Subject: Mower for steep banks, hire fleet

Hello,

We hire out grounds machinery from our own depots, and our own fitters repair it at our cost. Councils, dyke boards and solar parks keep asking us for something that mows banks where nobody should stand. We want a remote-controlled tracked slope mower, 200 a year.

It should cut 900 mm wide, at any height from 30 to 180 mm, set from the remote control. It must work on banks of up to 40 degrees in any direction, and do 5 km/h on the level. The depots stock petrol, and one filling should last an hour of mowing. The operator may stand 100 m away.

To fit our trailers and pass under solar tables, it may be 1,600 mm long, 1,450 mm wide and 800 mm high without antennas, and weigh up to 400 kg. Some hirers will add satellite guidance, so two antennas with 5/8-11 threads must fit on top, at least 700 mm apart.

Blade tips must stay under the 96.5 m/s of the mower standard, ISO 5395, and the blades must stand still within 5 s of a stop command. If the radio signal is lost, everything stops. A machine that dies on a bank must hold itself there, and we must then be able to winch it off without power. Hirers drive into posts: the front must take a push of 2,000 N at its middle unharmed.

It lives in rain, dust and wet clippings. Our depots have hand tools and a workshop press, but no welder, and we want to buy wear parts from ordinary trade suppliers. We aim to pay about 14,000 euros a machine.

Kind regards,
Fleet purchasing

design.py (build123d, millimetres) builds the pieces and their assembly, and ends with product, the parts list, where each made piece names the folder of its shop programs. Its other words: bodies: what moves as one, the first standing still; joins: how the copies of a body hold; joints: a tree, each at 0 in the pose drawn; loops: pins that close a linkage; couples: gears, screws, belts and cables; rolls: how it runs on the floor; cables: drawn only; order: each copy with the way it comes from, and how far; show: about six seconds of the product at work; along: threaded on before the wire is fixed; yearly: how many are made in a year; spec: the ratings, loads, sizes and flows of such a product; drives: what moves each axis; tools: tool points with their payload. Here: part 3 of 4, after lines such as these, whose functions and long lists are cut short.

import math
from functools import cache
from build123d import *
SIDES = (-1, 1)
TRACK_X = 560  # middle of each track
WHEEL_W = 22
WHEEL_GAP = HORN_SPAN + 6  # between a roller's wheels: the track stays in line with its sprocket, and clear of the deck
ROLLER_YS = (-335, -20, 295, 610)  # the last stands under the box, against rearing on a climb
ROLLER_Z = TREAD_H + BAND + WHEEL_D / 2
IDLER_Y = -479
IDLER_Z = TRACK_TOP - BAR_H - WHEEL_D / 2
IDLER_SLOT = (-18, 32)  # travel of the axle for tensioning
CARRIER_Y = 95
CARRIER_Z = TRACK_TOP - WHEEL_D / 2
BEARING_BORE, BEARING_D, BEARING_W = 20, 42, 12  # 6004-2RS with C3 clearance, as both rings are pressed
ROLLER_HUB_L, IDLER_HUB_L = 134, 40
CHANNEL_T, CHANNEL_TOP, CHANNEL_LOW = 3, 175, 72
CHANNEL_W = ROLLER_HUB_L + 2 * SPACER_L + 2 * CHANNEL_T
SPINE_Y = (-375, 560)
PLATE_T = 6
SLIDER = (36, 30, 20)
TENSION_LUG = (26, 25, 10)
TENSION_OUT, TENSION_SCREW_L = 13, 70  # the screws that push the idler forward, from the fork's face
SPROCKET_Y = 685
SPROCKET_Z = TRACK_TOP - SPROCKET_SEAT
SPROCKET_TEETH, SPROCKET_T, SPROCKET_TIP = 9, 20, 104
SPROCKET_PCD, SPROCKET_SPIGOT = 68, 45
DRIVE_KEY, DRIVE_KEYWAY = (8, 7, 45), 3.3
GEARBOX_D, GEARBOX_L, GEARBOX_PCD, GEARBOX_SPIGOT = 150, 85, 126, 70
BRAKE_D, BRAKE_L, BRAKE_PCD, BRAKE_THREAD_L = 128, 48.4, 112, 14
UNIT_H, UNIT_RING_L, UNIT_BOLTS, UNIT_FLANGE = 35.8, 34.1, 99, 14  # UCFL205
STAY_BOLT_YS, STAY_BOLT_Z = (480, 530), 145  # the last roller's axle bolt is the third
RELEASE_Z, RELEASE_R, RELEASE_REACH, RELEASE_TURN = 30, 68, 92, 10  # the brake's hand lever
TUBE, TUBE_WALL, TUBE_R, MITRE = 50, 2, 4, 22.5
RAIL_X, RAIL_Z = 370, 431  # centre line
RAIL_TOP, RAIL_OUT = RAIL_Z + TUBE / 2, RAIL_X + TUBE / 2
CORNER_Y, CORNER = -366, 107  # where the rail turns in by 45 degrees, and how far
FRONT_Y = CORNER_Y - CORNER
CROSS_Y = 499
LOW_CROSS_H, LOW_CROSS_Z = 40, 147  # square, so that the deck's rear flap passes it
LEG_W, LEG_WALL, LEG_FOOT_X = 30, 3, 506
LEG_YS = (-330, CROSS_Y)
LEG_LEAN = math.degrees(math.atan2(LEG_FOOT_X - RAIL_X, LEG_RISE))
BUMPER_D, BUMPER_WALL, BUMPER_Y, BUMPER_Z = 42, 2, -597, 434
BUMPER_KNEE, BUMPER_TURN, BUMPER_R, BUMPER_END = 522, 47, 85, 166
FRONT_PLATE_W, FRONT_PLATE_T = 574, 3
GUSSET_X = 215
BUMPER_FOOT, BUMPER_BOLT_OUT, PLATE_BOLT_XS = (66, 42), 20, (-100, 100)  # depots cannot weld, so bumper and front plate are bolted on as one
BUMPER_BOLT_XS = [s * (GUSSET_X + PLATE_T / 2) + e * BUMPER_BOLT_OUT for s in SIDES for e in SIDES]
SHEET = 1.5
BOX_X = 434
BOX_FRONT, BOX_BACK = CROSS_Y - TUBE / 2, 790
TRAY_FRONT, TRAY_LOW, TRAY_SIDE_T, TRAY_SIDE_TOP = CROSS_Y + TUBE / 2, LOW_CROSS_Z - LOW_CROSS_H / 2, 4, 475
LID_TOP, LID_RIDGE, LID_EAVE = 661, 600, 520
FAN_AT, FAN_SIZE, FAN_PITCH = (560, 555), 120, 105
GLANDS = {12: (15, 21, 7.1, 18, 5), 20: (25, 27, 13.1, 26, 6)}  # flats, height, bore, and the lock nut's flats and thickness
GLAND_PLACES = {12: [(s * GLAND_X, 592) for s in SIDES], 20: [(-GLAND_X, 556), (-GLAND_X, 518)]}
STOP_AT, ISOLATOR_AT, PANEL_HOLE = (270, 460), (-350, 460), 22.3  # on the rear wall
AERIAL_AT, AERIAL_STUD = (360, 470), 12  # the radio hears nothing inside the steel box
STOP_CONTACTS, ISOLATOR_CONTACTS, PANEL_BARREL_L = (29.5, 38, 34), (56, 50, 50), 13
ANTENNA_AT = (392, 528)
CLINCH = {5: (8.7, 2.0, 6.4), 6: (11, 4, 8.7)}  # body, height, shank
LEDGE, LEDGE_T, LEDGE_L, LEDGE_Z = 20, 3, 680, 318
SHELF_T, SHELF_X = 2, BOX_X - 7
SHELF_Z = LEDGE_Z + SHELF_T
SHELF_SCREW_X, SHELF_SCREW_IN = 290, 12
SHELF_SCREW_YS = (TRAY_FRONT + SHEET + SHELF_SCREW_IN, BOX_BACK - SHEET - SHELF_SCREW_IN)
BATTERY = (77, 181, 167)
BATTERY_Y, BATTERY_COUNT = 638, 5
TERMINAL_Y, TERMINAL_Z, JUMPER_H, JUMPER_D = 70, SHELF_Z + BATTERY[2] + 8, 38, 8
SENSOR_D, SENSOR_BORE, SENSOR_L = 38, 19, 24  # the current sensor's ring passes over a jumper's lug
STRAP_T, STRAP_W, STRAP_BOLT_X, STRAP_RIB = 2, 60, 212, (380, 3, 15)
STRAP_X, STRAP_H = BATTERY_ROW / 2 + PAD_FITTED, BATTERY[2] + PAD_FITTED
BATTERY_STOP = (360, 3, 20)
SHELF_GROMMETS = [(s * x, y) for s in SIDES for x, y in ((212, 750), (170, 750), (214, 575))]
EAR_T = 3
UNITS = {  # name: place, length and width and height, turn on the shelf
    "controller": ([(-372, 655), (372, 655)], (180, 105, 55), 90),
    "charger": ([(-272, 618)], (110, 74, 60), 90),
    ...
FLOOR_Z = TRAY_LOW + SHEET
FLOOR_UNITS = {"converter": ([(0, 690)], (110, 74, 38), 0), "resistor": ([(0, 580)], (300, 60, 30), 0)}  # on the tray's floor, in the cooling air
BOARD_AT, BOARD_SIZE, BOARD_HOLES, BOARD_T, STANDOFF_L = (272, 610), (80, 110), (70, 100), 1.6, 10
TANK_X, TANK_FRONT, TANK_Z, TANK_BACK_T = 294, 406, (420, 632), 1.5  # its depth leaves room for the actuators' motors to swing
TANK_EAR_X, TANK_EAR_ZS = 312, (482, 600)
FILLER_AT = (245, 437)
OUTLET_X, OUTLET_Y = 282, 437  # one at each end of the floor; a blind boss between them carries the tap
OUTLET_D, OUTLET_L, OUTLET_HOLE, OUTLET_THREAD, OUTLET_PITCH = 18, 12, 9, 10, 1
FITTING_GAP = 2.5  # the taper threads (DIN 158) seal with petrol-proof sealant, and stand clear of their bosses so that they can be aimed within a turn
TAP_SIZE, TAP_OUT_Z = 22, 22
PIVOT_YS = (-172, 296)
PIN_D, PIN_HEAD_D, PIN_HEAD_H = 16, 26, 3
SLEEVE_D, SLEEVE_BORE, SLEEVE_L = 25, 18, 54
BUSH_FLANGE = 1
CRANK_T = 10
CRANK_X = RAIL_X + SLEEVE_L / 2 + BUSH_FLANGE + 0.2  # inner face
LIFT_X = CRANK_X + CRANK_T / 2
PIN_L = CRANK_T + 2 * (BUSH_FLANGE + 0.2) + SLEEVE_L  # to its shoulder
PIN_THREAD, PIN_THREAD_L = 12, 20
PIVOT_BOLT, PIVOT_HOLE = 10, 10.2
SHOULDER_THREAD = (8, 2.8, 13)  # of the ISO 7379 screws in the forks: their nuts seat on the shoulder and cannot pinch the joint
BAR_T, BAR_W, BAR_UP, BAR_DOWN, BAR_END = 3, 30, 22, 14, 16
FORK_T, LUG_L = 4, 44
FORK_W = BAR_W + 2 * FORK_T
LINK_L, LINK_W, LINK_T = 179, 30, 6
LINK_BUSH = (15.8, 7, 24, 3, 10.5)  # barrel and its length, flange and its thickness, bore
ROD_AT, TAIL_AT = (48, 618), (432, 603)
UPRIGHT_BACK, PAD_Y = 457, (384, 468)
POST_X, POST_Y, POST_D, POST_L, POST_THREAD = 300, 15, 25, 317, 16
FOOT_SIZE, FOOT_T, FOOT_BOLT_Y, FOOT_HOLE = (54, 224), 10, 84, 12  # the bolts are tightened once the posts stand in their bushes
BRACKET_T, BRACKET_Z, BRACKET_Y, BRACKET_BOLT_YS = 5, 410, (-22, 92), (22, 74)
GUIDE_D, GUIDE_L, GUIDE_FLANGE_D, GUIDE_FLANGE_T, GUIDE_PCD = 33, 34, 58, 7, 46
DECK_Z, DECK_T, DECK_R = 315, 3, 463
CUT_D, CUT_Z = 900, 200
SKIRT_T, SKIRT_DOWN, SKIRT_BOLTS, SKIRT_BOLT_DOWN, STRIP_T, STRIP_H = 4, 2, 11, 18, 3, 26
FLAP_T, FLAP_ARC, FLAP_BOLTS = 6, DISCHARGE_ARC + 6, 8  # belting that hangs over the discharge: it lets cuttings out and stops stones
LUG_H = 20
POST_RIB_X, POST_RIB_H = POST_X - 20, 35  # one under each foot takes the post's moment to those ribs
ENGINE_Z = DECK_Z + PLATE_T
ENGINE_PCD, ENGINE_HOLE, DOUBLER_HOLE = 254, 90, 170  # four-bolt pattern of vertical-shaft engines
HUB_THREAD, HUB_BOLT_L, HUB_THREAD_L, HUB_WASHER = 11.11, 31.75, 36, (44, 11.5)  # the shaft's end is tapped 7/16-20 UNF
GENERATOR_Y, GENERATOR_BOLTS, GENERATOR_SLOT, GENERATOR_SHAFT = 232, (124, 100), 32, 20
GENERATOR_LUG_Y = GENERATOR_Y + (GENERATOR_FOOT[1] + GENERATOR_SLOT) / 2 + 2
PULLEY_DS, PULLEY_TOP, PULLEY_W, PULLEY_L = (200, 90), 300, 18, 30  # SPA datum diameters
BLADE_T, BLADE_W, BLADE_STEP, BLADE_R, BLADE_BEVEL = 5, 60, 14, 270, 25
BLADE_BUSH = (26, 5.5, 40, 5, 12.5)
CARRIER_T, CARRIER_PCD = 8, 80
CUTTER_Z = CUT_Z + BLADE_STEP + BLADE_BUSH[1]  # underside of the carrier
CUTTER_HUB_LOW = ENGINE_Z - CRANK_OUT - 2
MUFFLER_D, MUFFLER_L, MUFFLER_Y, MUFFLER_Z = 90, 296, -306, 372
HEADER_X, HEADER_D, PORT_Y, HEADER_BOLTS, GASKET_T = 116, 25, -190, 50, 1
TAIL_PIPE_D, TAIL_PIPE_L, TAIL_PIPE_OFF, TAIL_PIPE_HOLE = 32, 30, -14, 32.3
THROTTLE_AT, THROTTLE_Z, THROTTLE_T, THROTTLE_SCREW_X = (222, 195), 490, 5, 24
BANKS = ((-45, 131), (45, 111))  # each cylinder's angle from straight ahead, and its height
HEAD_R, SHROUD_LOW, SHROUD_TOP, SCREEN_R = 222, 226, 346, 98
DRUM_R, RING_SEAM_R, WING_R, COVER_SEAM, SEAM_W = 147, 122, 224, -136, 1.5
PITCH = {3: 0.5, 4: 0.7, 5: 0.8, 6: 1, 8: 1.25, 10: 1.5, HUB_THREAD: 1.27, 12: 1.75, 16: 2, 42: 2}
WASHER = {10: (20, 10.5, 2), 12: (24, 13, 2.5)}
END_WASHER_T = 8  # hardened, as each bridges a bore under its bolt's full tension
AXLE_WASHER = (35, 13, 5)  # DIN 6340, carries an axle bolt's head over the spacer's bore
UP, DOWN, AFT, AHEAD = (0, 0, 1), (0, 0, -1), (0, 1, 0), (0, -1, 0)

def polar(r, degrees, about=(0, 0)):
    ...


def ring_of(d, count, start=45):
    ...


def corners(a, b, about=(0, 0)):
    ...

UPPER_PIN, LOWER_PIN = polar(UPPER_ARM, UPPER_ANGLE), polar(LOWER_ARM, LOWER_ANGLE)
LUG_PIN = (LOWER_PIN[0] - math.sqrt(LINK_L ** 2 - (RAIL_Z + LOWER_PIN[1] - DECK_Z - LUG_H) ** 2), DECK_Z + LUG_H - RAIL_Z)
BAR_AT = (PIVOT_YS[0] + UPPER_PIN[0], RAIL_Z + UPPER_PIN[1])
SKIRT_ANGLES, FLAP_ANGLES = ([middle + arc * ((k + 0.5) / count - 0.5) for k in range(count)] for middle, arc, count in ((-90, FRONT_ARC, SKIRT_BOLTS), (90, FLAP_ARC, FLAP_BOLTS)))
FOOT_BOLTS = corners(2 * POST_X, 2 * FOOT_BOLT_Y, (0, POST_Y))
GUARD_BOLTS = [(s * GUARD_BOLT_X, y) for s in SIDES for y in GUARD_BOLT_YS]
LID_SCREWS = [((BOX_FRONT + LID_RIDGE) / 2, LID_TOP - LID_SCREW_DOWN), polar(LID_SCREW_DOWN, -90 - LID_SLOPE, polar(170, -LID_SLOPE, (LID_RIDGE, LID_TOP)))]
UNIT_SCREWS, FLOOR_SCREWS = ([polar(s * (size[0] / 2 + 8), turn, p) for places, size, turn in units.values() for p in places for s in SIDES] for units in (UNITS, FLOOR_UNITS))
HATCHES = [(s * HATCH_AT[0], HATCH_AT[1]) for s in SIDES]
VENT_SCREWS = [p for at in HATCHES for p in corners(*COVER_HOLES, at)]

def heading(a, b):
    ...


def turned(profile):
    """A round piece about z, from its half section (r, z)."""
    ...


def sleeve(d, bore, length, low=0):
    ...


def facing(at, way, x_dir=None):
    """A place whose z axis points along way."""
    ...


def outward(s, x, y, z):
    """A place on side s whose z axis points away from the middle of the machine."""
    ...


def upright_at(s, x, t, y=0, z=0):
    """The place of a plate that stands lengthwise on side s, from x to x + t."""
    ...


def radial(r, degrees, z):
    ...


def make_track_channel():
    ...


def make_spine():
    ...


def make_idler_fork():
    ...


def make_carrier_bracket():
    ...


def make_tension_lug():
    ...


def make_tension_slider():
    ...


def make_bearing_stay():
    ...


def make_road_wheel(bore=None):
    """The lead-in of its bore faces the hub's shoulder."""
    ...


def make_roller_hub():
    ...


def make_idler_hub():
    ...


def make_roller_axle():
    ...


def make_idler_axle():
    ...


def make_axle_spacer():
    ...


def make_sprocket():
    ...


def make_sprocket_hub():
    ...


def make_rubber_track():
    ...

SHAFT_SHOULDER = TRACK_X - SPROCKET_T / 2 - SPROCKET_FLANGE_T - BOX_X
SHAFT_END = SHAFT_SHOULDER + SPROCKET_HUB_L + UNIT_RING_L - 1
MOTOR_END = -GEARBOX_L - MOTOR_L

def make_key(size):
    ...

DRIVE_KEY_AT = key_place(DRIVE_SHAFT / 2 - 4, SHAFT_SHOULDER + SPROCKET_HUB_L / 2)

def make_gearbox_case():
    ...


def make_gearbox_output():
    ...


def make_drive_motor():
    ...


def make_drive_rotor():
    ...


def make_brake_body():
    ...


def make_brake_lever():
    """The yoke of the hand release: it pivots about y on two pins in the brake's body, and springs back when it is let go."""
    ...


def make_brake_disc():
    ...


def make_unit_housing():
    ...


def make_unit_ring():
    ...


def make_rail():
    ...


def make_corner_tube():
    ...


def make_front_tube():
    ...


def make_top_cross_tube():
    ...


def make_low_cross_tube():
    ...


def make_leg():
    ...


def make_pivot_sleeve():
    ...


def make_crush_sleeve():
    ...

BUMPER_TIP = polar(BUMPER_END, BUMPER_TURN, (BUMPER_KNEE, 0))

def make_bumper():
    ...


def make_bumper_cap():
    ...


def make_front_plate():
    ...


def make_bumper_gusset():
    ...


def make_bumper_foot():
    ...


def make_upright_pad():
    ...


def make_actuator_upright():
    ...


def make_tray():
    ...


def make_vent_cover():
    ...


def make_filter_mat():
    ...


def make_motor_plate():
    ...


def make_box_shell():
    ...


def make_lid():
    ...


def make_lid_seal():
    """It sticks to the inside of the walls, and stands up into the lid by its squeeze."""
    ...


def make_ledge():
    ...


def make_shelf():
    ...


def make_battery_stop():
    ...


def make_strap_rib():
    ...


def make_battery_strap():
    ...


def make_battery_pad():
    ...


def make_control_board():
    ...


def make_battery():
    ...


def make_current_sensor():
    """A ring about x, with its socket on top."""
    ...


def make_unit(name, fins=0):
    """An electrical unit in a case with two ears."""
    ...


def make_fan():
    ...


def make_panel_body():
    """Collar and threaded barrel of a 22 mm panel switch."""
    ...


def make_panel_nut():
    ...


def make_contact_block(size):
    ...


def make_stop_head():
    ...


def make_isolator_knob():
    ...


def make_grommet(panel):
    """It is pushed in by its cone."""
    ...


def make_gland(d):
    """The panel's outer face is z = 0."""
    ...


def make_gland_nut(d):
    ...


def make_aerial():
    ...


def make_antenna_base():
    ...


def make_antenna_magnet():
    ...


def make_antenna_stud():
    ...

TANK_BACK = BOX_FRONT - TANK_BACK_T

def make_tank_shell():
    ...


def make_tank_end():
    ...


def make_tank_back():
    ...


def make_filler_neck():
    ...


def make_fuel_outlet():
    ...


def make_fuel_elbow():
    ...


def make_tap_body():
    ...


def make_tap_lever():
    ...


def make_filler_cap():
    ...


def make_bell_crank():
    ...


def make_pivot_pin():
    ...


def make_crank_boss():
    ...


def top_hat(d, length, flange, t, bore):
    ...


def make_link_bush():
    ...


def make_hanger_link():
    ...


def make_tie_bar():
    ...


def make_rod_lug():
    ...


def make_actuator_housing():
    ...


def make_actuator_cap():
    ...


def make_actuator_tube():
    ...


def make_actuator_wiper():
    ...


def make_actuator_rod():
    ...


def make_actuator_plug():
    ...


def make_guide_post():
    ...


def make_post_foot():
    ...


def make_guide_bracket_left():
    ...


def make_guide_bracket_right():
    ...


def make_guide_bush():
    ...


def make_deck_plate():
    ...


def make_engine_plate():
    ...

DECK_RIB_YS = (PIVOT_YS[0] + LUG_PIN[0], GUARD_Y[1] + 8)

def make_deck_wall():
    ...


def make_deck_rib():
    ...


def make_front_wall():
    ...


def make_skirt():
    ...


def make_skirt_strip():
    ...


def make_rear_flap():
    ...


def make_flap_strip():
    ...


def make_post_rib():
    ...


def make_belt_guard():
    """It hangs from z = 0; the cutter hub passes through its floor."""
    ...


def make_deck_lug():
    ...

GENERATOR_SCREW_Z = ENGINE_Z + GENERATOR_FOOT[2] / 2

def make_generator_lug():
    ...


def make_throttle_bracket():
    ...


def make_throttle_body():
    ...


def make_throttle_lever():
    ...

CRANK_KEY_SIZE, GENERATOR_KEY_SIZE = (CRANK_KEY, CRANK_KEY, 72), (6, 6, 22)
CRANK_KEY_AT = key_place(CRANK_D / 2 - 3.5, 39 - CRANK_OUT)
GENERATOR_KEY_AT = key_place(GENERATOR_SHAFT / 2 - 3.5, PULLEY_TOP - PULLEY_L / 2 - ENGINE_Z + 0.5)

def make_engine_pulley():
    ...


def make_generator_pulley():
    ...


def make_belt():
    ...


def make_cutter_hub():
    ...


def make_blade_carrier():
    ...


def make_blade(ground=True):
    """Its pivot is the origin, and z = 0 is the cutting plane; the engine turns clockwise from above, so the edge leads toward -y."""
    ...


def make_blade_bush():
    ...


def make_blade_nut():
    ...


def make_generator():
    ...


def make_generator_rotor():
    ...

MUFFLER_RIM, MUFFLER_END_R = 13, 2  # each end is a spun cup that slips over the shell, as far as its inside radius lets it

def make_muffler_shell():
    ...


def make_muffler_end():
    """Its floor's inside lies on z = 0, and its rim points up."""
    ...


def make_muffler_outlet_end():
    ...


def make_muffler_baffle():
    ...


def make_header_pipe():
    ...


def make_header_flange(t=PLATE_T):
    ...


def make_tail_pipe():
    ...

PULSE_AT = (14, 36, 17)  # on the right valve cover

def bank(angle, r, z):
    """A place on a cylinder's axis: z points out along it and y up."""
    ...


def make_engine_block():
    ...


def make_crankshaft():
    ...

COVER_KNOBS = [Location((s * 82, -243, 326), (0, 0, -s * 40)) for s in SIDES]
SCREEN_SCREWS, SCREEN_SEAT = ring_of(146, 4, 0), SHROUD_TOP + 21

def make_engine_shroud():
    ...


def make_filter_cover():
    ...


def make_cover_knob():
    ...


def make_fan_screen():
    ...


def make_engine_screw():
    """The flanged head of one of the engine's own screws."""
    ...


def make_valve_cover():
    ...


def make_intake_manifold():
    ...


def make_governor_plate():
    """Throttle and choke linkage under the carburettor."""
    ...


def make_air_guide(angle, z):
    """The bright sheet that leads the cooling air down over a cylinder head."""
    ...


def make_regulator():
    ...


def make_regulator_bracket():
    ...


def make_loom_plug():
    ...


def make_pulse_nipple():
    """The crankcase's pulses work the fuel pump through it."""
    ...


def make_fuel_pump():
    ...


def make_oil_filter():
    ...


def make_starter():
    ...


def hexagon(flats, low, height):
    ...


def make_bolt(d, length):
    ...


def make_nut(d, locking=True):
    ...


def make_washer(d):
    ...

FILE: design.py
@cache
def make_screw(d, length, head, h, button=False):
    with BuildPart() as screw:
        add(turned([(0, h), (head * (0.22 if button else 0.45), h), (head / 2, h * (0.2 if button else 0.9)), (head / 2, 0), (d / 2, 0), (d / 2, 0.4 - length), (d / 2 - 0.4, -length), (0, -length)]))
        add(hexagon(d * (0.62 if button else 0.8), h / 2, h), mode=Mode.SUBTRACT)
    return screw.part


def make_shoulder_screw(length):
    """The end of its shoulder lies on z = 0."""
    (d, neck, tip), r = SHOULDER_THREAD, PIVOT_BOLT / 2
    with BuildPart() as screw:
        add(turned([(0, length + 7), (8, length + 7, 0.6), (8, length), (r, length), (r, 0.3), (r - 0.3, 0), (3.1, 0), (3.1, -neck), (d / 2, -neck), (d / 2, 0.7 - tip), (d / 2 - 0.7, -tip), (0, -tip)]))
        add(hexagon(5, length + 2.8, 5), mode=Mode.SUBTRACT)
    return screw.part


@cache
def make_clinch_nut(d):
    body, h, shank = CLINCH[d]
    return turned([(d / 2, -0.9), (shank / 2, -0.9), (shank / 2, 0), (body / 2, 0), (body / 2, h), (d / 2, h)])


def make_bearing_inner():
    r = BEARING_BORE / 2
    return turned([(r, 0, 0.6), (13.5, 0), (13.5, BEARING_W), (r, BEARING_W, 0.6)])


def make_bearing_outer():
    r = BEARING_D / 2
    return turned([(13.55, 0.3), (17.5, 0.3), (17.5, 0), (r, 0, 0.6), (r, BEARING_W, 0.6), (17.5, BEARING_W), (17.5, BEARING_W - 0.3), (13.55, BEARING_W - 0.3)])


def make_pivot_bush():
    return top_hat(SLEEVE_BORE, 16, 24, BUSH_FLANGE, PIN_D)


# Places

CHANNEL_OUT = TRACK_X + CHANNEL_W / 2
FORK_OUT = TUBE / 2 + PLATE_T
WHEEL_HUBS = [outward(s, TRACK_X, y, ROLLER_Z) for s in SIDES for y in ROLLER_YS]
IDLER_HUBS = [outward(s, TRACK_X, IDLER_Y, IDLER_Z) for s in SIDES] + [outward(s, TRACK_X + FORK_OUT + TUBE / 2, CARRIER_Y, CARRIER_Z) for s in SIDES]
ALL_HUBS = [(p, ROLLER_HUB_L) for p in WHEEL_HUBS] + [(p, IDLER_HUB_L) for p in IDLER_HUBS]
FLIP = Rot(180, 0, 0)
ENDS = (FLIP, Location())
ROLLER_ENDS = [p * Pos(0, 0, CHANNEL_W / 2) for p in [hub * FLIP for hub in WHEEL_HUBS] + WHEEL_HUBS[:3] + WHEEL_HUBS[4:7]]
DRIVES = [outward(s, BOX_X, SPROCKET_Y, SPROCKET_Z) for s in SIDES]
BRAKES = [p * Pos(0, 0, MOTOR_END) * FLIP for p in DRIVES]
UNIT_SEATS = [outward(s, CHANNEL_OUT, SPROCKET_Y, SPROCKET_Z) * FLIP for s in SIDES]
TENSIONERS = [(s * TRACK_X + e * (FORK_OUT + TENSION_OUT)) for s in SIDES for e in SIDES]
TENSION_Y = IDLER_Y + SLIDER[0] / 2 + IDLER_SLOT[1] + 2
PIVOTS = [(s, y) for s in SIDES for y in PIVOT_YS]
PIVOT_PINS = [outward(s, CRANK_X + CRANK_T, y, RAIL_Z) * FLIP for s, y in PIVOTS]
LINK_ENDS = [outward(s, CRANK_X + CRANK_T + LINK_BUSH[1], y + p[0], RAIL_Z + p[1]) for p in (LOWER_PIN, LUG_PIN) for s, y in PIVOTS]
ACTUATOR_WAY = (0, *polar(1, heading(TAIL_AT, ROD_AT)))
ACTUATORS = [facing((s * LIFT_X, *TAIL_AT), ACTUATOR_WAY, (-s, 0, 0)) for s in SIDES]
FORK_PINS = [outward(s, LIFT_X, *p) for p in (TAIL_AT, ROD_AT) for s in SIDES]
BAR_PINS = [outward(s, LIFT_X, y + UPPER_PIN[0], BAR_AT[1]) for s, y in PIVOTS]
ENGINE = Pos(0, 0, ENGINE_Z)
REGULATOR_BRACKET = bank(BANKS[0][0], WING_R, SHROUD_LOW - 1) * Pos(8, 0, 0)
ENGINE_SCREWS = [*[Pos(*p, SCREEN_SEAT) for p in SCREEN_SCREWS], *[REGULATOR_BRACKET * Pos(s * 25, 27, 1.5) for s in SIDES],
                 *[bank(BANKS[1][0], HEAD_R - 2, z) * Pos(x, 0, 0) for x, z in ((6, 168), (34, 205))], *[bank(BANKS[1][0], HEAD_R + 28, 258) * Pos(24 + s * 13, s * 13, 0) for s in SIDES]]
PULSE_NIPPLE = bank(BANKS[1][0], HEAD_R, BANKS[1][1]) * facing(PULSE_AT, AFT)
LOOM_PLUG = (-122, -244, 420)
GENERATOR = Pos(0, GENERATOR_Y, ENGINE_Z)
MUFFLER = facing((0, MUFFLER_Y, MUFFLER_Z), (1, 0, 0))
PORTS = [facing((s * HEADER_X, PORT_Y - GASKET_T, MUFFLER_Z), AHEAD) for s in SIDES]
BLADES = [Rot(0, 0, a) * Pos(BLADE_R, 0, CUT_Z) for a in (0, 180)]
STOP = facing((STOP_AT[0], BOX_BACK, STOP_AT[1]), AFT)
ISOLATOR = facing((ISOLATOR_AT[0], BOX_BACK, ISOLATOR_AT[1]), AFT)
DECK_UNDER = DECK_Z - DECK_T
POST_Z = DECK_Z + FOOT_T
FITTING_Z = TANK_Z[0] - OUTLET_L - FITTING_GAP
TAP_LEVER_AT = (0, OUTLET_Y - TAP_SIZE / 2, FITTING_Z - TAP_OUT_Z)
BOARD_Z = LEDGE_Z + STANDOFF_L
SENSOR = Pos((0.5 - BATTERY_COUNT // 2) * BATTERY[0], BATTERY_Y - TERMINAL_Y, TERMINAL_Z + JUMPER_H - (SENSOR_BORE - JUMPER_D) / 2)  # tied to the crown of the first jumper

def unit_places(name):
    places, _, turn = (UNITS | FLOOR_UNITS)[name]
    return [Location((*p, SHELF_Z if name in UNITS else FLOOR_Z), (0, 0, turn)) for p in places]


def on_front(d):
    return [facing((x, BOX_FRONT, z), AHEAD) for x, z in GLAND_PLACES[d]]


def copies(piece, places):
    return [p * piece for p in places]


def lying(s, at, degrees):
    """A tube from at, pointing degrees left of the rear on the right side, and mirrored on the left."""
    return Pos(s * at[0], at[1], at[2]) * Rot(0, 0, s * degrees) * Rot(0, 180 * (s < 0), 0)


if __name__ == "__main__":
    assembly = Compound(children=[
        *copies(make_track_channel(), [Pos(s * TRACK_X, 0, 0) for s in SIDES]),  # Track channel
        *copies(make_spine(), [Pos(s * TRACK_X, SPINE_Y[0], CHANNEL_TOP + TUBE / 2) for s in SIDES]),  # Spine
        *copies(make_idler_fork(), [Pos(s * TRACK_X, 0, 0) * upright_at(e, TUBE / 2, PLATE_T, IDLER_Y, IDLER_Z) for s in SIDES for e in SIDES]),  # Idler fork
        *copies(make_carrier_bracket(), [upright_at(s, TRACK_X + TUBE / 2, PLATE_T, CARRIER_Y, CARRIER_Z) for s in SIDES]),  # Carrier bracket
        *copies(make_tension_lug(), [facing((x, TENSION_Y, IDLER_Z), AFT) for x in TENSIONERS]),  # Tension lug
        Pos(CHANNEL_W / 2 - TRACK_X, TRAY_FRONT - LOW_CROSS_H / 2, LOW_CROSS_Z) * Rot(0, 0, -90) * make_low_cross_tube(),  # Low cross tube-1
        *copies(make_leg(), [Pos(0, y, 0) * Rot(0, 0, 180 * (s < 0)) * Pos(LEG_FOOT_X, 0, CHANNEL_TOP) * Rot(90, 0, LEG_LEAN) for s in SIDES for y in LEG_YS]),  # Leg
        *copies(make_rail(), [lying(s, (RAIL_X, CORNER_Y, RAIL_Z), 0) * Rot(0, 180, 0) for s in SIDES]),  # Rail
        *copies(make_pivot_sleeve(), [outward(s, RAIL_X, y, RAIL_Z) for s, y in PIVOTS]),  # Pivot sleeve
        *copies(make_crush_sleeve(), [outward(s, RAIL_X, y, RAIL_Z) for s in SIDES for y in BRACKET_BOLT_YS] + [facing((x, FRONT_Y, RAIL_Z), AFT) for x in BUMPER_BOLT_XS] + [Pos(x, FRONT_Y, RAIL_Z) for x in PLATE_BOLT_XS]),  # Crush sleeve
        *copies(make_corner_tube(), [lying(s, (RAIL_X, CORNER_Y, RAIL_Z), 135) for s in SIDES]),  # Corner tube
        lying(1, (RAIL_X - CORNER, FRONT_Y, RAIL_Z), 90) * make_front_tube(),  # Front tube-1
        lying(1, (RAIL_X - TUBE / 2, CROSS_Y, RAIL_Z), 90) * make_top_cross_tube(),  # Top cross tube-1
        *copies(make_bumper_gusset(), [upright_at(s, GUSSET_X, PLATE_T, BUMPER_Y, BUMPER_Z) for s in SIDES]),  # Bumper gusset
        *copies(make_bumper_foot(), [facing((s * (GUSSET_X + PLATE_T / 2), FRONT_Y - TUBE / 2, RAIL_Z), AHEAD) for s in SIDES]),  # Bumper foot
        Pos(0, BUMPER_Y, BUMPER_Z) * make_bumper(),  # Bumper-1
        *copies(make_bumper_cap(), [facing((s * BUMPER_TIP[0], BUMPER_Y + BUMPER_TIP[1], BUMPER_Z), (*polar(1, 90 - s * (90 - BUMPER_TURN)), 0)) for s in SIDES]),  # Bumper cap
        Location() * make_front_plate(),  # Front plate-1
        *copies(make_bolt(10, 70), [facing((x, FRONT_Y + TUBE / 2, RAIL_Z), AFT) for x in BUMPER_BOLT_XS] + [Pos(x, FRONT_Y, RAIL_TOP + FRONT_PLATE_T) for x in PLATE_BOLT_XS]),  # Bumper bolt
        *copies(make_nut(10), [facing((x, FRONT_Y - TUBE / 2 - PLATE_T, RAIL_Z), AHEAD) for x in BUMPER_BOLT_XS] + [Pos(x, FRONT_Y, RAIL_Z - TUBE / 2) * FLIP for x in PLATE_BOLT_XS]),  # Bumper nut
        *copies(make_upright_pad(), [Pos(s * (RAIL_X + 17), sum(PAD_Y) / 2, RAIL_TOP) for s in SIDES]),  # Upright pad
        *copies(make_actuator_upright(), [Pos(s * LIFT_X, *TAIL_AT) for s in SIDES]),  # Actuator upright
        Location() * make_tray(),  # Tray-1
        *copies(make_motor_plate(), [upright_at(s, BOX_X, TRAY_SIDE_T, SPROCKET_Y, SPROCKET_Z) for s in SIDES]),  # Motor plate
        *copies(make_ledge(), [Pos(0, TRAY_FRONT + SHEET, LEDGE_Z) * Rot(0, 180, 0), Pos(0, BOX_BACK - SHEET, LEDGE_Z) * FLIP]),  # Ledge
        *copies(make_clinch_nut(5), [Pos(s * SHELF_SCREW_X, y, LEDGE_Z - LEDGE_T) * FLIP for y in SHELF_SCREW_YS for s in SIDES]),  # Ledge nut
        *copies(make_clinch_nut(5), [Pos(*p, TRAY_LOW) * FLIP for p in FLOOR_SCREWS]),  # Floor nut
        *copies(make_clinch_nut(6), [facing((x, BOX_BACK - SHEET, z), AHEAD) for x, z in VENT_SCREWS]),  # Vent nut
        Location() * make_box_shell(),  # Box shell-1
        *copies(make_clinch_nut(6), [facing((s * (BOX_X - SHEET), *p), (-s, 0, 0)) for s in SIDES for p in LID_SCREWS]),  # Lid nut
        *copies(make_clinch_nut(6), [facing((s * TANK_EAR_X, BOX_FRONT + SHEET, z), AFT) for s in SIDES for z in TANK_EAR_ZS]),  # Tank nut
        # rollers, idlers and carrier rollers
        *copies(make_roller_hub(), WHEEL_HUBS),  # Roller hub
        *copies(make_idler_hub(), IDLER_HUBS),  # Idler hub
        *copies(make_road_wheel(), [p * e * Pos(0, 0, (WHEEL_GAP + WHEEL_W) / 2) for p in WHEEL_HUBS for e in ENDS] + IDLER_HUBS),  # Road wheel
        *copies(make_roller_axle(), WHEEL_HUBS),  # Roller axle
        *copies(make_idler_axle(), IDLER_HUBS),  # Idler axle
        *copies(make_bearing_inner(), [p * e * Pos(0, 0, hub / 2 - BEARING_W) for p, hub in ALL_HUBS for e in ENDS]),  # Bearing inner ring
        *copies(make_bearing_outer(), [p * e * Pos(0, 0, hub / 2 - BEARING_W) for p, hub in ALL_HUBS for e in ENDS]),  # Bearing outer ring
        *copies(make_axle_spacer(), [p * e * Pos(0, 0, hub / 2) for p, hub in ALL_HUBS for e in ENDS]),  # Axle spacer
        *copies(sleeve(*AXLE_WASHER), ROLLER_ENDS),  # Roller washer
        *copies(make_bolt(12, 25), [p * Pos(0, 0, AXLE_WASHER[2]) for p in ROLLER_ENDS]),  # Roller bolt
        *copies(make_tension_slider(), [p * e * Pos(0, 0, FORK_OUT) for p in IDLER_HUBS[:2] for e in ENDS]),  # Tension slider
        *copies(make_bolt(12, 45), [p * e * Pos(0, 0, FORK_OUT + SLIDER[2]) for p in IDLER_HUBS[:2] for e in ENDS]),  # Idler bolt
        *copies(make_bolt(10, TENSION_SCREW_L), [facing((x, IDLER_Y + SLIDER[0] / 2 + TENSION_SCREW_L, IDLER_Z), AFT) for x in TENSIONERS]),  # Tension screw
        *copies(make_nut(10, False), [facing((x, TENSION_Y + TENSION_LUG[2], IDLER_Z), AFT) for x in TENSIONERS]),  # Tension nut
        *copies(sleeve(*AXLE_WASHER), [p * Pos(0, 0, TUBE / 2) for p in IDLER_HUBS[2:]]),  # Carrier washer
        *copies(make_bolt(12, 20), [p * e * Pos(0, 0, z) for p in IDLER_HUBS[2:] for e, z in zip(ENDS, (FORK_OUT, TUBE / 2 + AXLE_WASHER[2]))]),  # Carrier bolt
        # track drives
        *copies(make_gearbox_case(), DRIVES),  # Gearbox case
        *copies(make_gearbox_output(), DRIVES),  # Gearbox output
        *copies(make_drive_motor(), DRIVES),  # Drive motor
        *copies(make_drive_rotor(), DRIVES),  # Drive rotor
        *copies(make_brake_body(), BRAKES),  # Brake body
        *copies(make_brake_disc(), BRAKES),  # Brake disc
        *copies(make_brake_lever(), [p * Pos(0, 0, RELEASE_Z) for p in BRAKES]),  # Brake lever
        *copies(make_screw(6, 60, 10, 6), [p * Pos(*q, BRAKE_L) for p in BRAKES for q in ring_of(BRAKE_PCD, 3, -90)]),  # Brake screw
        *copies(make_bolt(10, 20), [p * Pos(*q, TRAY_SIDE_T) for p in DRIVES for q in ring_of(GEARBOX_PCD, 4)]),  # Gearbox bolt
        *copies(make_key(DRIVE_KEY), [p * DRIVE_KEY_AT for p in DRIVES]),  # Drive key
        *copies(make_sprocket_hub(), [p * Pos(0, 0, SHAFT_SHOULDER) for p in DRIVES]),  # Sprocket hub
        *copies(make_sprocket(), [facing((s * TRACK_X, SPROCKET_Y, SPROCKET_Z), (1, 0, 0)) for s in SIDES]),  # Sprocket
        *copies(make_bolt(10, 30), [outward(s, TRACK_X + SPROCKET_T / 2, SPROCKET_Y, SPROCKET_Z) * Pos(*q) for s in SIDES for q in ring_of(SPROCKET_PCD, 4)]),  # Sprocket bolt
        *copies(make_bearing_stay(), [upright_at(s, CHANNEL_OUT, PLATE_T, SPROCKET_Y, SPROCKET_Z) for s in SIDES]),  # Bearing stay
        *copies(make_unit_housing(), UNIT_SEATS),  # Flange bearing housing
        *copies(make_unit_ring(), UNIT_SEATS),  # Flange bearing ring
        *copies(make_bolt(12, 40), [p * FLIP * Pos(e * UNIT_BOLTS / 2, 0, PLATE_T) for p in UNIT_SEATS for e in SIDES]),  # Flange bearing bolt
        *copies(make_washer(12), [p * Pos(e * UNIT_BOLTS / 2, 0, UNIT_FLANGE) for p in UNIT_SEATS for e in SIDES]),  # Flange bearing washer
        *copies(make_nut(12), [p * Pos(e * UNIT_BOLTS / 2, 0, UNIT_FLANGE + WASHER[12][2]) for p in UNIT_SEATS for e in SIDES]),  # Flange bearing nut
        *copies(make_bolt(10, 25), [outward(s, CHANNEL_OUT + PLATE_T, y, STAY_BOLT_Z) for s in SIDES for y in STAY_BOLT_YS]),  # Stay bolt
        *copies(make_nut(10), [outward(s, CHANNEL_OUT - CHANNEL_T, y, STAY_BOLT_Z) * FLIP for s in SIDES for y in STAY_BOLT_YS]),  # Stay nut
        *copies(make_bolt(12, 25), [outward(s, CHANNEL_OUT + PLATE_T, ROLLER_YS[-1], ROLLER_Z) for s in SIDES]),  # Stay axle bolt
        *copies(sleeve(30, 10.5, END_WASHER_T), [p * Pos(0, 0, SHAFT_END + 1) for p in DRIVES]),  # Shaft washer
        *copies(make_bolt(10, 25), [p * Pos(0, 0, SHAFT_END + 1 + END_WASHER_T) for p in DRIVES]),  # Shaft bolt
        *copies(make_rubber_track(), [Pos(s * TRACK_X, 0, 0) for s in SIDES]),  # Rubber track
        # lift
        *copies(make_pivot_bush(), [outward(s, RAIL_X, y, RAIL_Z) * e * Pos(0, 0, -SLEEVE_L / 2) for s, y in PIVOTS for e in ENDS]),  # Pivot bush
        *copies(make_bell_crank(), [upright_at(s, CRANK_X, CRANK_T, y, RAIL_Z) for s, y in PIVOTS]),  # Bell crank
        *copies(make_pivot_pin(), PIVOT_PINS),  # Pivot pin
        *copies(make_crank_boss(), BAR_PINS),  # Crank boss
        *copies(make_washer(12), [p * Pos(0, 0, PIN_L) for p in PIVOT_PINS]),  # Pivot washer
        *copies(make_nut(PIN_THREAD), [p * Pos(0, 0, PIN_L + WASHER[12][2]) for p in PIVOT_PINS]),  # Pivot nut
        *copies(make_tie_bar(), [Pos(s * LIFT_X, *BAR_AT) for s in SIDES]),  # Tie bar
        *copies(make_rod_lug(), [Pos(s * LIFT_X, 0, 0) * upright_at(e, BAR_W / 2, FORK_T, *ROD_AT) for s in SIDES for e in SIDES]),  # Rod lug
        *copies(make_shoulder_screw(BAR_W), [p * Pos(0, 0, -BAR_W / 2) for p in BAR_PINS]),  # Bar bolt
        *copies(make_nut(8), [p * FLIP * Pos(0, 0, BAR_W / 2) for p in BAR_PINS]),  # Bar nut
        *copies(make_hanger_link(), [upright_at(s, CRANK_X + CRANK_T + 0.5, LINK_T, y + LUG_PIN[0], RAIL_Z + LUG_PIN[1]) * Rot(0, 0, heading(LUG_PIN, LOWER_PIN)) for s, y in PIVOTS]),  # Hanger link
        *copies(make_link_bush(), [p * FLIP for p in LINK_ENDS]),  # Link bush
        *copies(make_bolt(10, 20), [p * Pos(0, 0, LINK_BUSH[3]) for p in LINK_ENDS]),  # Link bolt
        *copies(make_actuator_housing(), ACTUATORS),  # Actuator housing
        *copies(make_actuator_cap(), ACTUATORS),  # Actuator motor cap
        *copies(make_actuator_tube(), ACTUATORS),  # Actuator tube
        *copies(make_actuator_wiper(), ACTUATORS),  # Actuator wiper
        *copies(make_actuator_rod(), ACTUATORS),  # Actuator rod
        *copies(make_actuator_plug(), ACTUATORS),  # Actuator plug
        *copies(make_washer(10), [p * Pos(0, 0, FORK_W / 2) for p in FORK_PINS]),  # Actuator washer
        *copies(make_shoulder_screw(FORK_W + WASHER[10][2]), [p * Pos(0, 0, -FORK_W / 2) for p in FORK_PINS]),  # Actuator bolt
        *copies(make_nut(8), [p * FLIP * Pos(0, 0, FORK_W / 2) for p in FORK_PINS]),  # Actuator nut
        Pos(-POST_X, POST_Y, BRACKET_Z) * make_guide_bracket_left(),  # Guide bracket left-1
        Pos(POST_X, POST_Y, BRACKET_Z) * make_guide_bracket_right(),  # Guide bracket right-1
        *copies(make_bolt(10, 70), [outward(s, RAIL_OUT, y, RAIL_Z) for s in SIDES for y in BRACKET_BOLT_YS]),  # Bracket bolt
        *copies(make_nut(10), [outward(s, RAIL_OUT - TUBE - BRACKET_T, y, RAIL_Z) * FLIP for s in SIDES for y in BRACKET_BOLT_YS]),  # Bracket nut
        *copies(make_guide_bush(), [Pos(s * POST_X, POST_Y, BRACKET_Z) * FLIP for s in SIDES]),  # Guide bush
        *copies(make_screw(5, 12, 8.5, 5), [Pos(s * POST_X, POST_Y, BRACKET_Z + GUIDE_FLANGE_T) * Pos(*q) for s in SIDES for q in ring_of(GUIDE_PCD, 4)]),  # Guide screw
        # deck
        Pos(0, 0, DECK_UNDER) * make_deck_plate(),  # Deck plate-1
        Pos(0, 0, DECK_Z) * make_engine_plate(),  # Engine plate-1
        *copies(make_deck_rib(), [facing((0, y + DECK_T / 2, DECK_UNDER), AHEAD) for y in DECK_RIB_YS]),  # Deck rib
        *copies(make_post_rib(), [Location((s * POST_RIB_X, sum(DECK_RIB_YS) / 2, DECK_UNDER - POST_RIB_H), (0, 0, 90)) for s in SIDES]),  # Post rib
        *copies(make_clinch_nut(6), [Pos(*p, DECK_Z) for p in GUARD_BOLTS]),  # Guard nut
        Pos(0, 0, DECK_UNDER) * make_deck_wall(),  # Deck wall-1
        Pos(0, 0, DECK_UNDER) * make_front_wall(),  # Front wall-1
        *copies(make_deck_lug(), [upright_at(s, CRANK_X, CRANK_T, y + LUG_PIN[0], DECK_Z + LUG_H) for s, y in PIVOTS]),  # Deck lug
        facing((0, GENERATOR_LUG_Y + PLATE_T, GENERATOR_SCREW_Z), AHEAD) * make_generator_lug(),  # Generator lug-1
        Pos(*THROTTLE_AT, DECK_Z) * make_throttle_bracket(),  # Throttle bracket-1
        Pos(0, 0, DECK_UNDER) * make_skirt(),  # Skirt-1
        Pos(0, 0, DECK_UNDER) * make_skirt_strip(),  # Skirt strip-1
        *copies(make_bolt(6, 20), [radial(DECK_R + SKIRT_T + STRIP_T, a, DECK_UNDER - SKIRT_BOLT_DOWN) for a in SKIRT_ANGLES]),  # Skirt bolt
        *copies(make_nut(6), [radial(DECK_R - DECK_T, a, DECK_UNDER - SKIRT_BOLT_DOWN) * FLIP for a in SKIRT_ANGLES]),  # Skirt nut
        Pos(0, 0, DECK_UNDER) * make_rear_flap(),  # Rear flap-1
        Pos(0, 0, DECK_UNDER) * make_flap_strip(),  # Flap strip-1
        *copies(make_bolt(6, 25), [radial(DECK_R + FLAP_T + STRIP_T, a, DECK_UNDER - SKIRT_BOLT_DOWN) for a in FLAP_ANGLES]),  # Flap bolt
        *copies(make_nut(6), [radial(DECK_R - DECK_T, a, DECK_UNDER - SKIRT_BOLT_DOWN) * FLIP for a in FLAP_ANGLES]),  # Flap nut
        *copies(make_post_foot(), [Pos(s * POST_X, POST_Y, DECK_Z) for s in SIDES]),  # Post foot
        *copies(make_bolt(10, 30), [Pos(*p, POST_Z) for p in FOOT_BOLTS]),  # Foot bolt
        *copies(make_nut(10), [Pos(*p, DECK_UNDER) * FLIP for p in FOOT_BOLTS]),  # Foot nut
        *copies(make_guide_post(), [Pos(s * POST_X, POST_Y, POST_Z) for s in SIDES]),  # Guide post
        *copies(sleeve(36, 17, 3), [Pos(s * POST_X, POST_Y, POST_Z + POST_L) for s in SIDES]),  # Post washer
        *copies(make_nut(POST_THREAD), [Pos(s * POST_X, POST_Y, POST_Z + POST_L + 3) for s in SIDES]),  # Post nut
        Pos(*THROTTLE_AT, THROTTLE_Z) * make_throttle_body(),  # Throttle body-1
        Pos(*THROTTLE_AT, THROTTLE_Z + 12) * make_throttle_lever(),  # Throttle lever-1
        *copies(make_screw(5, 8, 8.5, 5), [Pos(THROTTLE_AT[0] + s * THROTTLE_SCREW_X, THROTTLE_AT[1], THROTTLE_Z + EAR_T) for s in SIDES]),  # Throttle screw
        # engine, generator and cutter
        ENGINE * make_engine_block(),  # Engine block-1
        ENGINE * make_crankshaft(),  # Crankshaft-1
        ENGINE * make_engine_shroud(),  # Engine shroud-1
        ENGINE * make_filter_cover(),  # Filter cover-1
        *copies(make_cover_knob(), [ENGINE * p for p in COVER_KNOBS]),  # Cover knob
        ENGINE * make_fan_screen(),  # Fan screen-1
        *copies(make_valve_cover(), [ENGINE * bank(a, HEAD_R, z) for a, z in BANKS]),  # Valve cover
        ENGINE * make_air_guide(*BANKS[0]),  # Left air guide-1
        ENGINE * make_air_guide(*BANKS[1]),  # Right air guide-1
        ENGINE * make_intake_manifold(),  # Intake manifold-1
        ENGINE * bank(BANKS[0][0], HEAD_R, BANKS[0][1]) * make_regulator(),  # Engine regulator-1
        ENGINE * REGULATOR_BRACKET * make_regulator_bracket(),  # Regulator bracket-1
        *copies(make_engine_screw(), [ENGINE * p for p in ENGINE_SCREWS]),  # Engine screw
        ENGINE * PULSE_NIPPLE * make_pulse_nipple(),  # Pulse nipple-1
        Pos(*LOOM_PLUG) * make_loom_plug(),  # Loom plug-1
        ENGINE * make_governor_plate(),  # Governor plate-1
        ENGINE * make_fuel_pump(),  # Fuel pump-1
        ENGINE * facing((138, 46, 58), (1, 0, 0)) * make_oil_filter(),  # Oil filter-1
        ENGINE * make_starter(),  # Starter-1
        *copies(make_bolt(10, 30), [Pos(*p, DECK_UNDER) * FLIP for p in ring_of(ENGINE_PCD, 4)]),  # Engine bolt
        MUFFLER * make_muffler_shell(),  # Muffler shell-1
        MUFFLER * Pos(0, 0, -MUFFLER_L / 2 - MUFFLER_END_R) * make_muffler_end(),  # Muffler end-1
        MUFFLER * Pos(0, 0, MUFFLER_L / 2 + MUFFLER_END_R) * FLIP * make_muffler_outlet_end(),  # Muffler outlet end-1
        MUFFLER * Pos(0, 0, MUFFLER_L / 2 - 16) * make_muffler_baffle(),  # Muffler baffle-1
        MUFFLER * Pos(TAIL_PIPE_OFF, TAIL_PIPE_OFF, MUFFLER_L / 2 - 3) * make_tail_pipe(),  # Tail pipe-1
        *copies(make_header_pipe(), [p * Pos(0, 0, PLATE_T) for p in PORTS]),  # Header pipe
        *copies(make_header_flange(), PORTS),  # Header flange
        *copies(make_header_flange(GASKET_T), [p * Pos(0, 0, -GASKET_T) for p in PORTS]),  # Header gasket
        *copies(make_bolt(6, 20), [p * Pos(e * HEADER_BOLTS / 2, 0, PLATE_T) for p in PORTS for e in SIDES]),  # Header bolt
        GENERATOR * make_generator(),  # Generator-1
        GENERATOR * make_generator_rotor(),  # Generator rotor-1
        *copies(make_washer(10), [Pos(*p, DECK_UNDER) * FLIP for p in corners(*GENERATOR_BOLTS, (0, GENERATOR_Y))]),  # Generator washer
        *copies(make_bolt(10, 25), [Pos(*p, DECK_UNDER - WASHER[10][2]) * FLIP for p in corners(*GENERATOR_BOLTS, (0, GENERATOR_Y))]),  # Generator bolt
        facing((0, GENERATOR_LUG_Y + PLATE_T, GENERATOR_SCREW_Z), AFT) * make_bolt(8, 40),  # Belt tension screw-1
        GENERATOR * GENERATOR_KEY_AT * make_key(GENERATOR_KEY_SIZE),  # Generator key-1
        Pos(0, GENERATOR_Y, PULLEY_TOP) * FLIP * make_generator_pulley(),  # Generator pulley-1
        Pos(0, GENERATOR_Y, PULLEY_TOP - PULLEY_L) * FLIP * sleeve(30, 8.4, END_WASHER_T),  # Pulley washer-1
        Pos(0, GENERATOR_Y, PULLEY_TOP - PULLEY_L - END_WASHER_T) * FLIP * make_bolt(8, 20),  # Pulley bolt-1
        ENGINE * CRANK_KEY_AT * make_key(CRANK_KEY_SIZE),  # Crankshaft key-1
        Pos(0, 0, PULLEY_TOP) * FLIP * make_engine_pulley(),  # Engine pulley-1
        Pos(0, 0, PULLEY_TOP - PULLEY_W / 2) * make_belt(),  # Belt-1
        Pos(0, 0, DECK_UNDER) * make_belt_guard(),  # Belt guard-1
        *copies(make_bolt(6, 12), [Pos(*p, DECK_UNDER - SHEET) * FLIP for p in GUARD_BOLTS]),  # Guard bolt
        Pos(0, 0, CUTTER_HUB_LOW) * make_cutter_hub(),  # Cutter hub-1
        Pos(0, 0, CUTTER_HUB_LOW) * FLIP * sleeve(*HUB_WASHER, END_WASHER_T),  # Hub washer-1
        Pos(0, 0, CUTTER_HUB_LOW - END_WASHER_T) * FLIP * make_bolt(HUB_THREAD, HUB_BOLT_L),  # Hub bolt-1
        Pos(0, 0, CUTTER_Z) * make_blade_carrier(),  # Blade carrier-1
        *copies(make_bolt(10, 20), [Pos(*p, CUTTER_Z) * FLIP for p in ring_of(CARRIER_PCD, 4)]),  # Blade carrier bolt
        *copies(make_blade(), BLADES),  # Blade
        *copies(make_blade_bush(), [p * Pos(0, 0, BLADE_STEP) for p in BLADES]),  # Blade bush
        *copies(make_bolt(12, 35), [p * Pos(0, 0, BLADE_STEP - BLADE_BUSH[3]) * FLIP for p in BLADES]),  # Blade bolt
        *copies(make_blade_nut(), [p * Pos(0, 0, BLADE_STEP + BLADE_BUSH[1] + CARRIER_T) for p in BLADES]),  # Blade nut
        # fuel tank
        Location() * make_tank_shell(),  # Tank shell-1
        *copies(make_tank_end(), [upright_at(s, TANK_X, SHEET, TANK_FRONT, TANK_Z[0]) for s in SIDES]),  # Tank end
        facing((0, BOX_FRONT, 0), AHEAD) * make_tank_back(),  # Tank back-1
        Pos(*FILLER_AT, TANK_Z[1]) * make_filler_neck(),  # Filler neck-1
        *copies(make_fuel_outlet(), [Pos(k * OUTLET_X, OUTLET_Y, TANK_Z[0]) * FLIP for k in (*SIDES, 0)]),  # Fuel outlet
        *copies(make_fuel_elbow(), [Pos(s * OUTLET_X, OUTLET_Y, FITTING_Z) * FLIP * Rot(0, 0, 180 * (s > 0)) for s in SIDES]),  # Fuel elbow
        Pos(0, OUTLET_Y, FITTING_Z) * FLIP * make_tap_body(),  # Fuel tap body-1
        facing(TAP_LEVER_AT, AHEAD) * make_tap_lever(),  # Fuel tap lever-1
        Pos(*FILLER_AT, TANK_Z[1]) * make_filler_cap(),  # Filler cap-1
        *copies(make_bolt(6, 10), [facing((s * TANK_EAR_X, TANK_BACK, z), AHEAD) for s in SIDES for z in TANK_EAR_ZS]),  # Tank bolt

        # electrics
        Pos(0, 0, LEDGE_Z) * make_shelf(),  # Shelf-1
        *copies(make_battery_stop(), [Pos(0, BATTERY_Y + s * (BATTERY[1] + BATTERY_STOP[1] + 1) / 2, SHELF_Z) for s in SIDES]),  # Battery stop
        *copies(make_clinch_nut(5), [Pos(*p, LEDGE_Z) * FLIP for p in UNIT_SCREWS]),  # Unit nut
        *copies(make_clinch_nut(6), [Pos(s * STRAP_BOLT_X, BATTERY_Y, LEDGE_Z) * FLIP for s in SIDES]),  # Strap nut
        *copies(sleeve(4.2, 3, STANDOFF_L), [Pos(*p, LEDGE_Z) for p in corners(*BOARD_HOLES, BOARD_AT)]),  # Standoff
        *copies(make_grommet(SHELF_T), [Pos(*p, SHELF_Z) * FLIP for p in SHELF_GROMMETS]),  # Shelf grommet
        *copies(make_screw(5, 8, 8.5, 5), [Pos(s * SHELF_SCREW_X, y, SHELF_Z) for s in SIDES for y in SHELF_SCREW_YS]),  # Shelf screw
        *copies(make_unit("controller", 9), unit_places("controller")),  # Motor controller
        *copies(make_unit("converter", 6), unit_places("converter")),  # Converter
        *copies(make_unit("charger", 6), unit_places("charger")),  # Charge controller
        *copies(make_unit("resistor", 5), unit_places("resistor")),  # Brake resistor
        *copies(make_screw(5, 8, 8.5, 5), [Pos(*p, FLOOR_Z + EAR_T) for p in FLOOR_SCREWS]),  # Floor screw
        *copies(make_unit("contactor"), unit_places("contactor")),  # Contactor
        *copies(make_unit("fuse"), unit_places("fuse")),  # Main fuse
        *copies(make_unit("receiver"), unit_places("receiver")),  # Receiver
        *copies(make_unit("relays"), unit_places("relays")),  # Relay block
        *copies(make_screw(5, 8, 8.5, 5), [Pos(*p, SHELF_Z + EAR_T) for p in UNIT_SCREWS]),  # Unit screw
        Pos(*BOARD_AT, BOARD_Z) * make_control_board(),  # Control board-1
        *copies(make_screw(3, 6, 5.5, 3), [Pos(*p, BOARD_Z + BOARD_T) for p in corners(*BOARD_HOLES, BOARD_AT)]),  # Board screw
        *copies(make_battery(), [Pos((k - BATTERY_COUNT // 2) * BATTERY[0], BATTERY_Y, SHELF_Z) for k in range(BATTERY_COUNT)]),  # Battery
        SENSOR * make_current_sensor(),  # Battery current sensor-1
        Pos(0, BATTERY_Y, SHELF_Z) * make_battery_strap(),  # Battery strap-1
        Pos(0, BATTERY_Y, SHELF_Z + STRAP_H + STRAP_T) * make_strap_rib(),  # Strap rib-1
        Pos(0, BATTERY_Y, SHELF_Z) * make_battery_pad(),  # Battery pad-1
        *copies(make_bolt(6, 10), [Pos(s * STRAP_BOLT_X, BATTERY_Y, SHELF_Z + STRAP_T) for s in SIDES]),  # Strap bolt
        *copies(make_fan(), [outward(s, BOX_X - SHEET, *FAN_AT) * FLIP for s in SIDES]),  # Fan
        *copies(make_screw(4, 10, 7.6, 2.2, True), [outward(s, BOX_X, *p) for s in SIDES for p in corners(FAN_PITCH, FAN_PITCH, FAN_AT)]),  # Fan screw
        *copies(make_gland(12), on_front(12)),  # Small gland
        *copies(make_gland_nut(12), on_front(12)),  # Small gland nut
        *copies(make_gland(20), on_front(20)),  # Large gland
        *copies(make_gland_nut(20), on_front(20)),  # Large gland nut
        facing((AERIAL_AT[0], BOX_BACK, AERIAL_AT[1]), AFT) * make_aerial(),  # Aerial-1
        facing((AERIAL_AT[0], BOX_BACK, AERIAL_AT[1]), AFT) * make_gland_nut(AERIAL_STUD),  # Aerial nut-1
        STOP * make_panel_body(),  # Stop button body-1
        STOP * make_stop_head(),  # Stop button head-1
        STOP * make_panel_nut(),  # Stop button nut-1
        STOP * make_contact_block(STOP_CONTACTS),  # Stop button contacts-1
        ISOLATOR * make_panel_body(),  # Isolator body-1
        ISOLATOR * make_isolator_knob(),  # Isolator knob-1
        ISOLATOR * make_panel_nut(),  # Isolator nut-1
        ISOLATOR * make_contact_block(ISOLATOR_CONTACTS),  # Isolator contacts-1
        *copies(make_vent_cover(), [facing((x, BOX_BACK, z), AFT) for x, z in HATCHES]),  # Vent cover
        *copies(make_filter_mat(), [facing((x, BOX_BACK, z), AFT) for x, z in HATCHES]),  # Filter mat
        *copies(make_screw(6, 10, 10.5, 3.3, True), [facing((x, BOX_BACK + SHEET, z), AFT) for x, z in VENT_SCREWS]),  # Vent screw
        Location() * make_lid_seal(),  # Lid seal-1
        Location() * make_lid(),  # Lid-1
        *copies(make_screw(6, 10, 10.5, 3.3, True), [outward(s, BOX_X + SHEET, *p) for s in SIDES for p in LID_SCREWS]),  # Lid screw
        *copies(make_antenna_base(), [Pos(s * ANTENNA_AT[0], ANTENNA_AT[1], LID_TOP) for s in SIDES]),  # Antenna base
        *copies(make_antenna_magnet(), [Pos(s * ANTENNA_AT[0], ANTENNA_AT[1], LID_TOP) for s in SIDES]),  # Antenna magnet
        *copies(make_antenna_stud(), [Pos(s * ANTENNA_AT[0], ANTENNA_AT[1], LID_TOP) for s in SIDES]),  # Antenna stud
    ])


def some(name, *numbers):
    return [f"{name}-{k}" for k in numbers]


def every(name, count):
    return some(name, *range(1, count + 1))


def batch(name, k, count):
    """The k-th run of count copies."""
    return some(name, *range((k - 1) * count + 1, k * count + 1))


def put(names, way=UP, travel=300):
    return {"put": [names] if isinstance(names, str) else names, "from": [round(v, 4) for v in way], "travel": travel}


def group(name, first, *steps):
    return {"group": name, "steps": [{"put": [first] if isinstance(first, str) else first}, *steps]}


def out(s):
    return (s, 0, 0)


def hinge(name, on, moves, at, axis=(1, 0, 0), **more):
    return {"name": name, "type": "hinge", "on": on, "moves": moves, "at": list(at), "axis": list(axis), **more}


def cable(d, body, *points, finish="black rubber"):
    """A cable through points (x, y, z) on body; a point with a fourth item lies on that other body, and a pair (point, way) sets the cable's direction."""
    spots = [p[0] if len(p) == 2 else p for p in points]
    ways = [Vector(*p[1]) if len(p) == 2 else Vector(*spots[min(k + 1, len(spots) - 1)][:3]) - Vector(*spots[max(k - 1, 0)][:3]) for k, p in enumerate(points)]
    return {"d": d, "finish": finish, "through": [[p[3] if len(p) > 3 else body, [round(v, 1) for v in p[:3]], [round(v, 3) for v in w.normalized()]] for p, w in zip(spots, ways)]}


BLACK, ZINC, S235, S355 = "black paint", "zinc steel", "mild steel S235", "structural steel S355"
MADE = {
    (S235, BLACK): ["Track channel", "Spine", "Idler fork", "Carrier bracket", "Tension lug", "Low cross tube", "Pivot sleeve", "Crush sleeve", "Corner tube", "Front tube", "Top cross tube",
                    "Bumper gusset", "Bumper foot", "Bumper cap", "Front plate", "Motor plate", "Ledge", "Bearing stay", "Tie bar", "Rod lug", "Hanger link", "Guide bracket left", "Guide bracket right",
                    "Deck plate", "Engine plate", "Deck rib", "Deck wall", "Front wall", "Generator lug", "Skirt strip", "Flap strip", "Post rib", "Filler neck", "Fuel outlet", "Battery stop", "Strap rib"],
    (S355, BLACK): ["Leg", "Rail", "Bumper", "Upright pad", "Actuator upright", "Bell crank", "Deck lug", "Post foot", "Throttle bracket"],
    ("steel DC01", BLACK): ["Tray", "Box shell", "Lid", "Tank shell", "Tank end", "Tank back", "Shelf", "Battery strap", "Belt guard", "Vent cover"],
    (S235, "#3a3b3e paint"): ["Muffler shell", "Muffler end", "Muffler outlet end", "Muffler baffle", "Tail pipe", "Header pipe", "Header flange"],  # silicone paint for 600 C
    (S355, ZINC): ["Roller hub", "Idler hub", "Road wheel", "Tension slider", "Blade carrier"],
    ("steel C45", ZINC): ["Roller axle", "Idler axle", "Sprocket hub", "Pivot pin", "Cutter hub"],
    ("free-cutting steel 11SMnPb30", ZINC): ["Axle spacer"],
    (S355, "grey steel"): ["Guide post"],
    ("case-hardening steel 16MnCr5", "blackened steel"): ["Blade bush"],
    ("wear steel 450 HB", BLACK): ["Sprocket", "Blade"],
    ("phosphor bronze", "phosphor bronze"): ["Crank boss", "Link bush", "Guide bush"],
    ("aluminium 6061-T6", "aluminium"): ["Engine pulley", "Generator pulley"],
    ("rubber NR", "black rubber"): ["Skirt", "Rear flap"],  # trade sheet with fabric plies, by the metre
    ("FR4", "green plastic"): ["Control board"],
}
# Bolts are class 8.8, and each that has no lock nut is set with thread locker. The hub bolt takes 60 N m only, as it clamps the aluminium pulley.
STANDARD = {
    "ISO4017 M12x20": ["Carrier bolt"], "ISO4017 M12x25": ["Roller bolt", "Stay axle bolt"], "ISO4017 M12x35": ["Blade bolt"], "ISO4017 M12x40": ["Flange bearing bolt"], "ISO4017 M12x45": ["Idler bolt"],
    "ISO4017 M10x20": ["Link bolt", "Gearbox bolt", "Blade carrier bolt"], "ISO4017 M10x25": ["Stay bolt", "Shaft bolt", "Generator bolt"],
    "ISO4017 M10x30": ["Sprocket bolt", "Engine bolt", "Foot bolt"], "ISO4017 M10x70": ["Tension screw", "Bracket bolt", "Bumper bolt"],
    "ISO4017 M8x20": ["Pulley bolt"], "ISO4017 M8x40": ["Belt tension screw"], "ISO4017 M6x10": ["Tank bolt", "Strap bolt"], "ISO4017 M6x12": ["Guard bolt"],
    "ISO4017 M6x20": ["Header bolt", "Skirt bolt"], "ISO4017 M6x25": ["Flap bolt"],
    "ISO7040 M6": ["Skirt nut", "Flap nut"], "ISO7040 M8": ["Bar nut", "Actuator nut"], "ISO7040 M10": ["Stay nut", "Bracket nut", "Foot nut", "Bumper nut"], "ISO7040 M12": ["Flange bearing nut", "Pivot nut"], "ISO7040 M16": ["Post nut"], "ISO4032 M10": ["Tension nut"],
    "ISO4762 M6x60": ["Brake screw"], "ISO4762 M5x12": ["Guide screw"], "ISO4762 M5x8": ["Unit screw", "Throttle screw", "Shelf screw", "Floor screw"], "ISO4762 M3x6": ["Board screw"],
    "ISO7380 M4x10": ["Fan screw"], "ISO7380 M6x10": ["Lid screw", "Vent screw"], "ISO7089 M12": ["Pivot washer", "Flange bearing washer"], "ISO7089 M10": ["Actuator washer", "Generator washer"],
    "CLINCH M6": ["Lid nut", "Tank nut", "Strap nut", "Guard nut", "Vent nut"], "CLINCH M5": ["Unit nut", "Ledge nut", "Floor nut"], "STANDOFF M3x10": ["Standoff"], "MAGNET 70x6": ["Antenna magnet"], "BEARING 6004 2RS C3": ["Bearing inner ring", "Bearing outer ring"],
}


def unit(name, material, finish, grams, *threads):
    return {"bought": name, "material": material, "finish": finish, "grams": grams, **({"threads": list(threads)} if threads else {})}


def thread(d, start, end, male=False, pitch=None):
    return {"male": male, "d": d, "pitch": pitch or PITCH[d], "from": list(start), "to": list(end)}


def panel_thread(d, male):
    return thread(d, (0, 0, -SHEET), (0, 0, -SHEET - GLANDS[d][4]), male, 1.5)


TWIN = "petrol engine, vertical-shaft V-twin 810 cc, 27 hp, 12 V starter, governor's top stop set and sealed at 1960 rpm"
GEARMOTOR = "brushless motor 48 V 1.5 kW 3000 rpm with Hall sensors, cast-iron brake shield and planetary gearbox 19.2:1"
BRAKE = "spring-applied brake 16 N m, 24 V, bore 19, 128 x 48.4, with hand release that springs back"
FLANGE_UNIT = "two-bolt flange bearing in cast iron, bore 25, 99 between bolts"
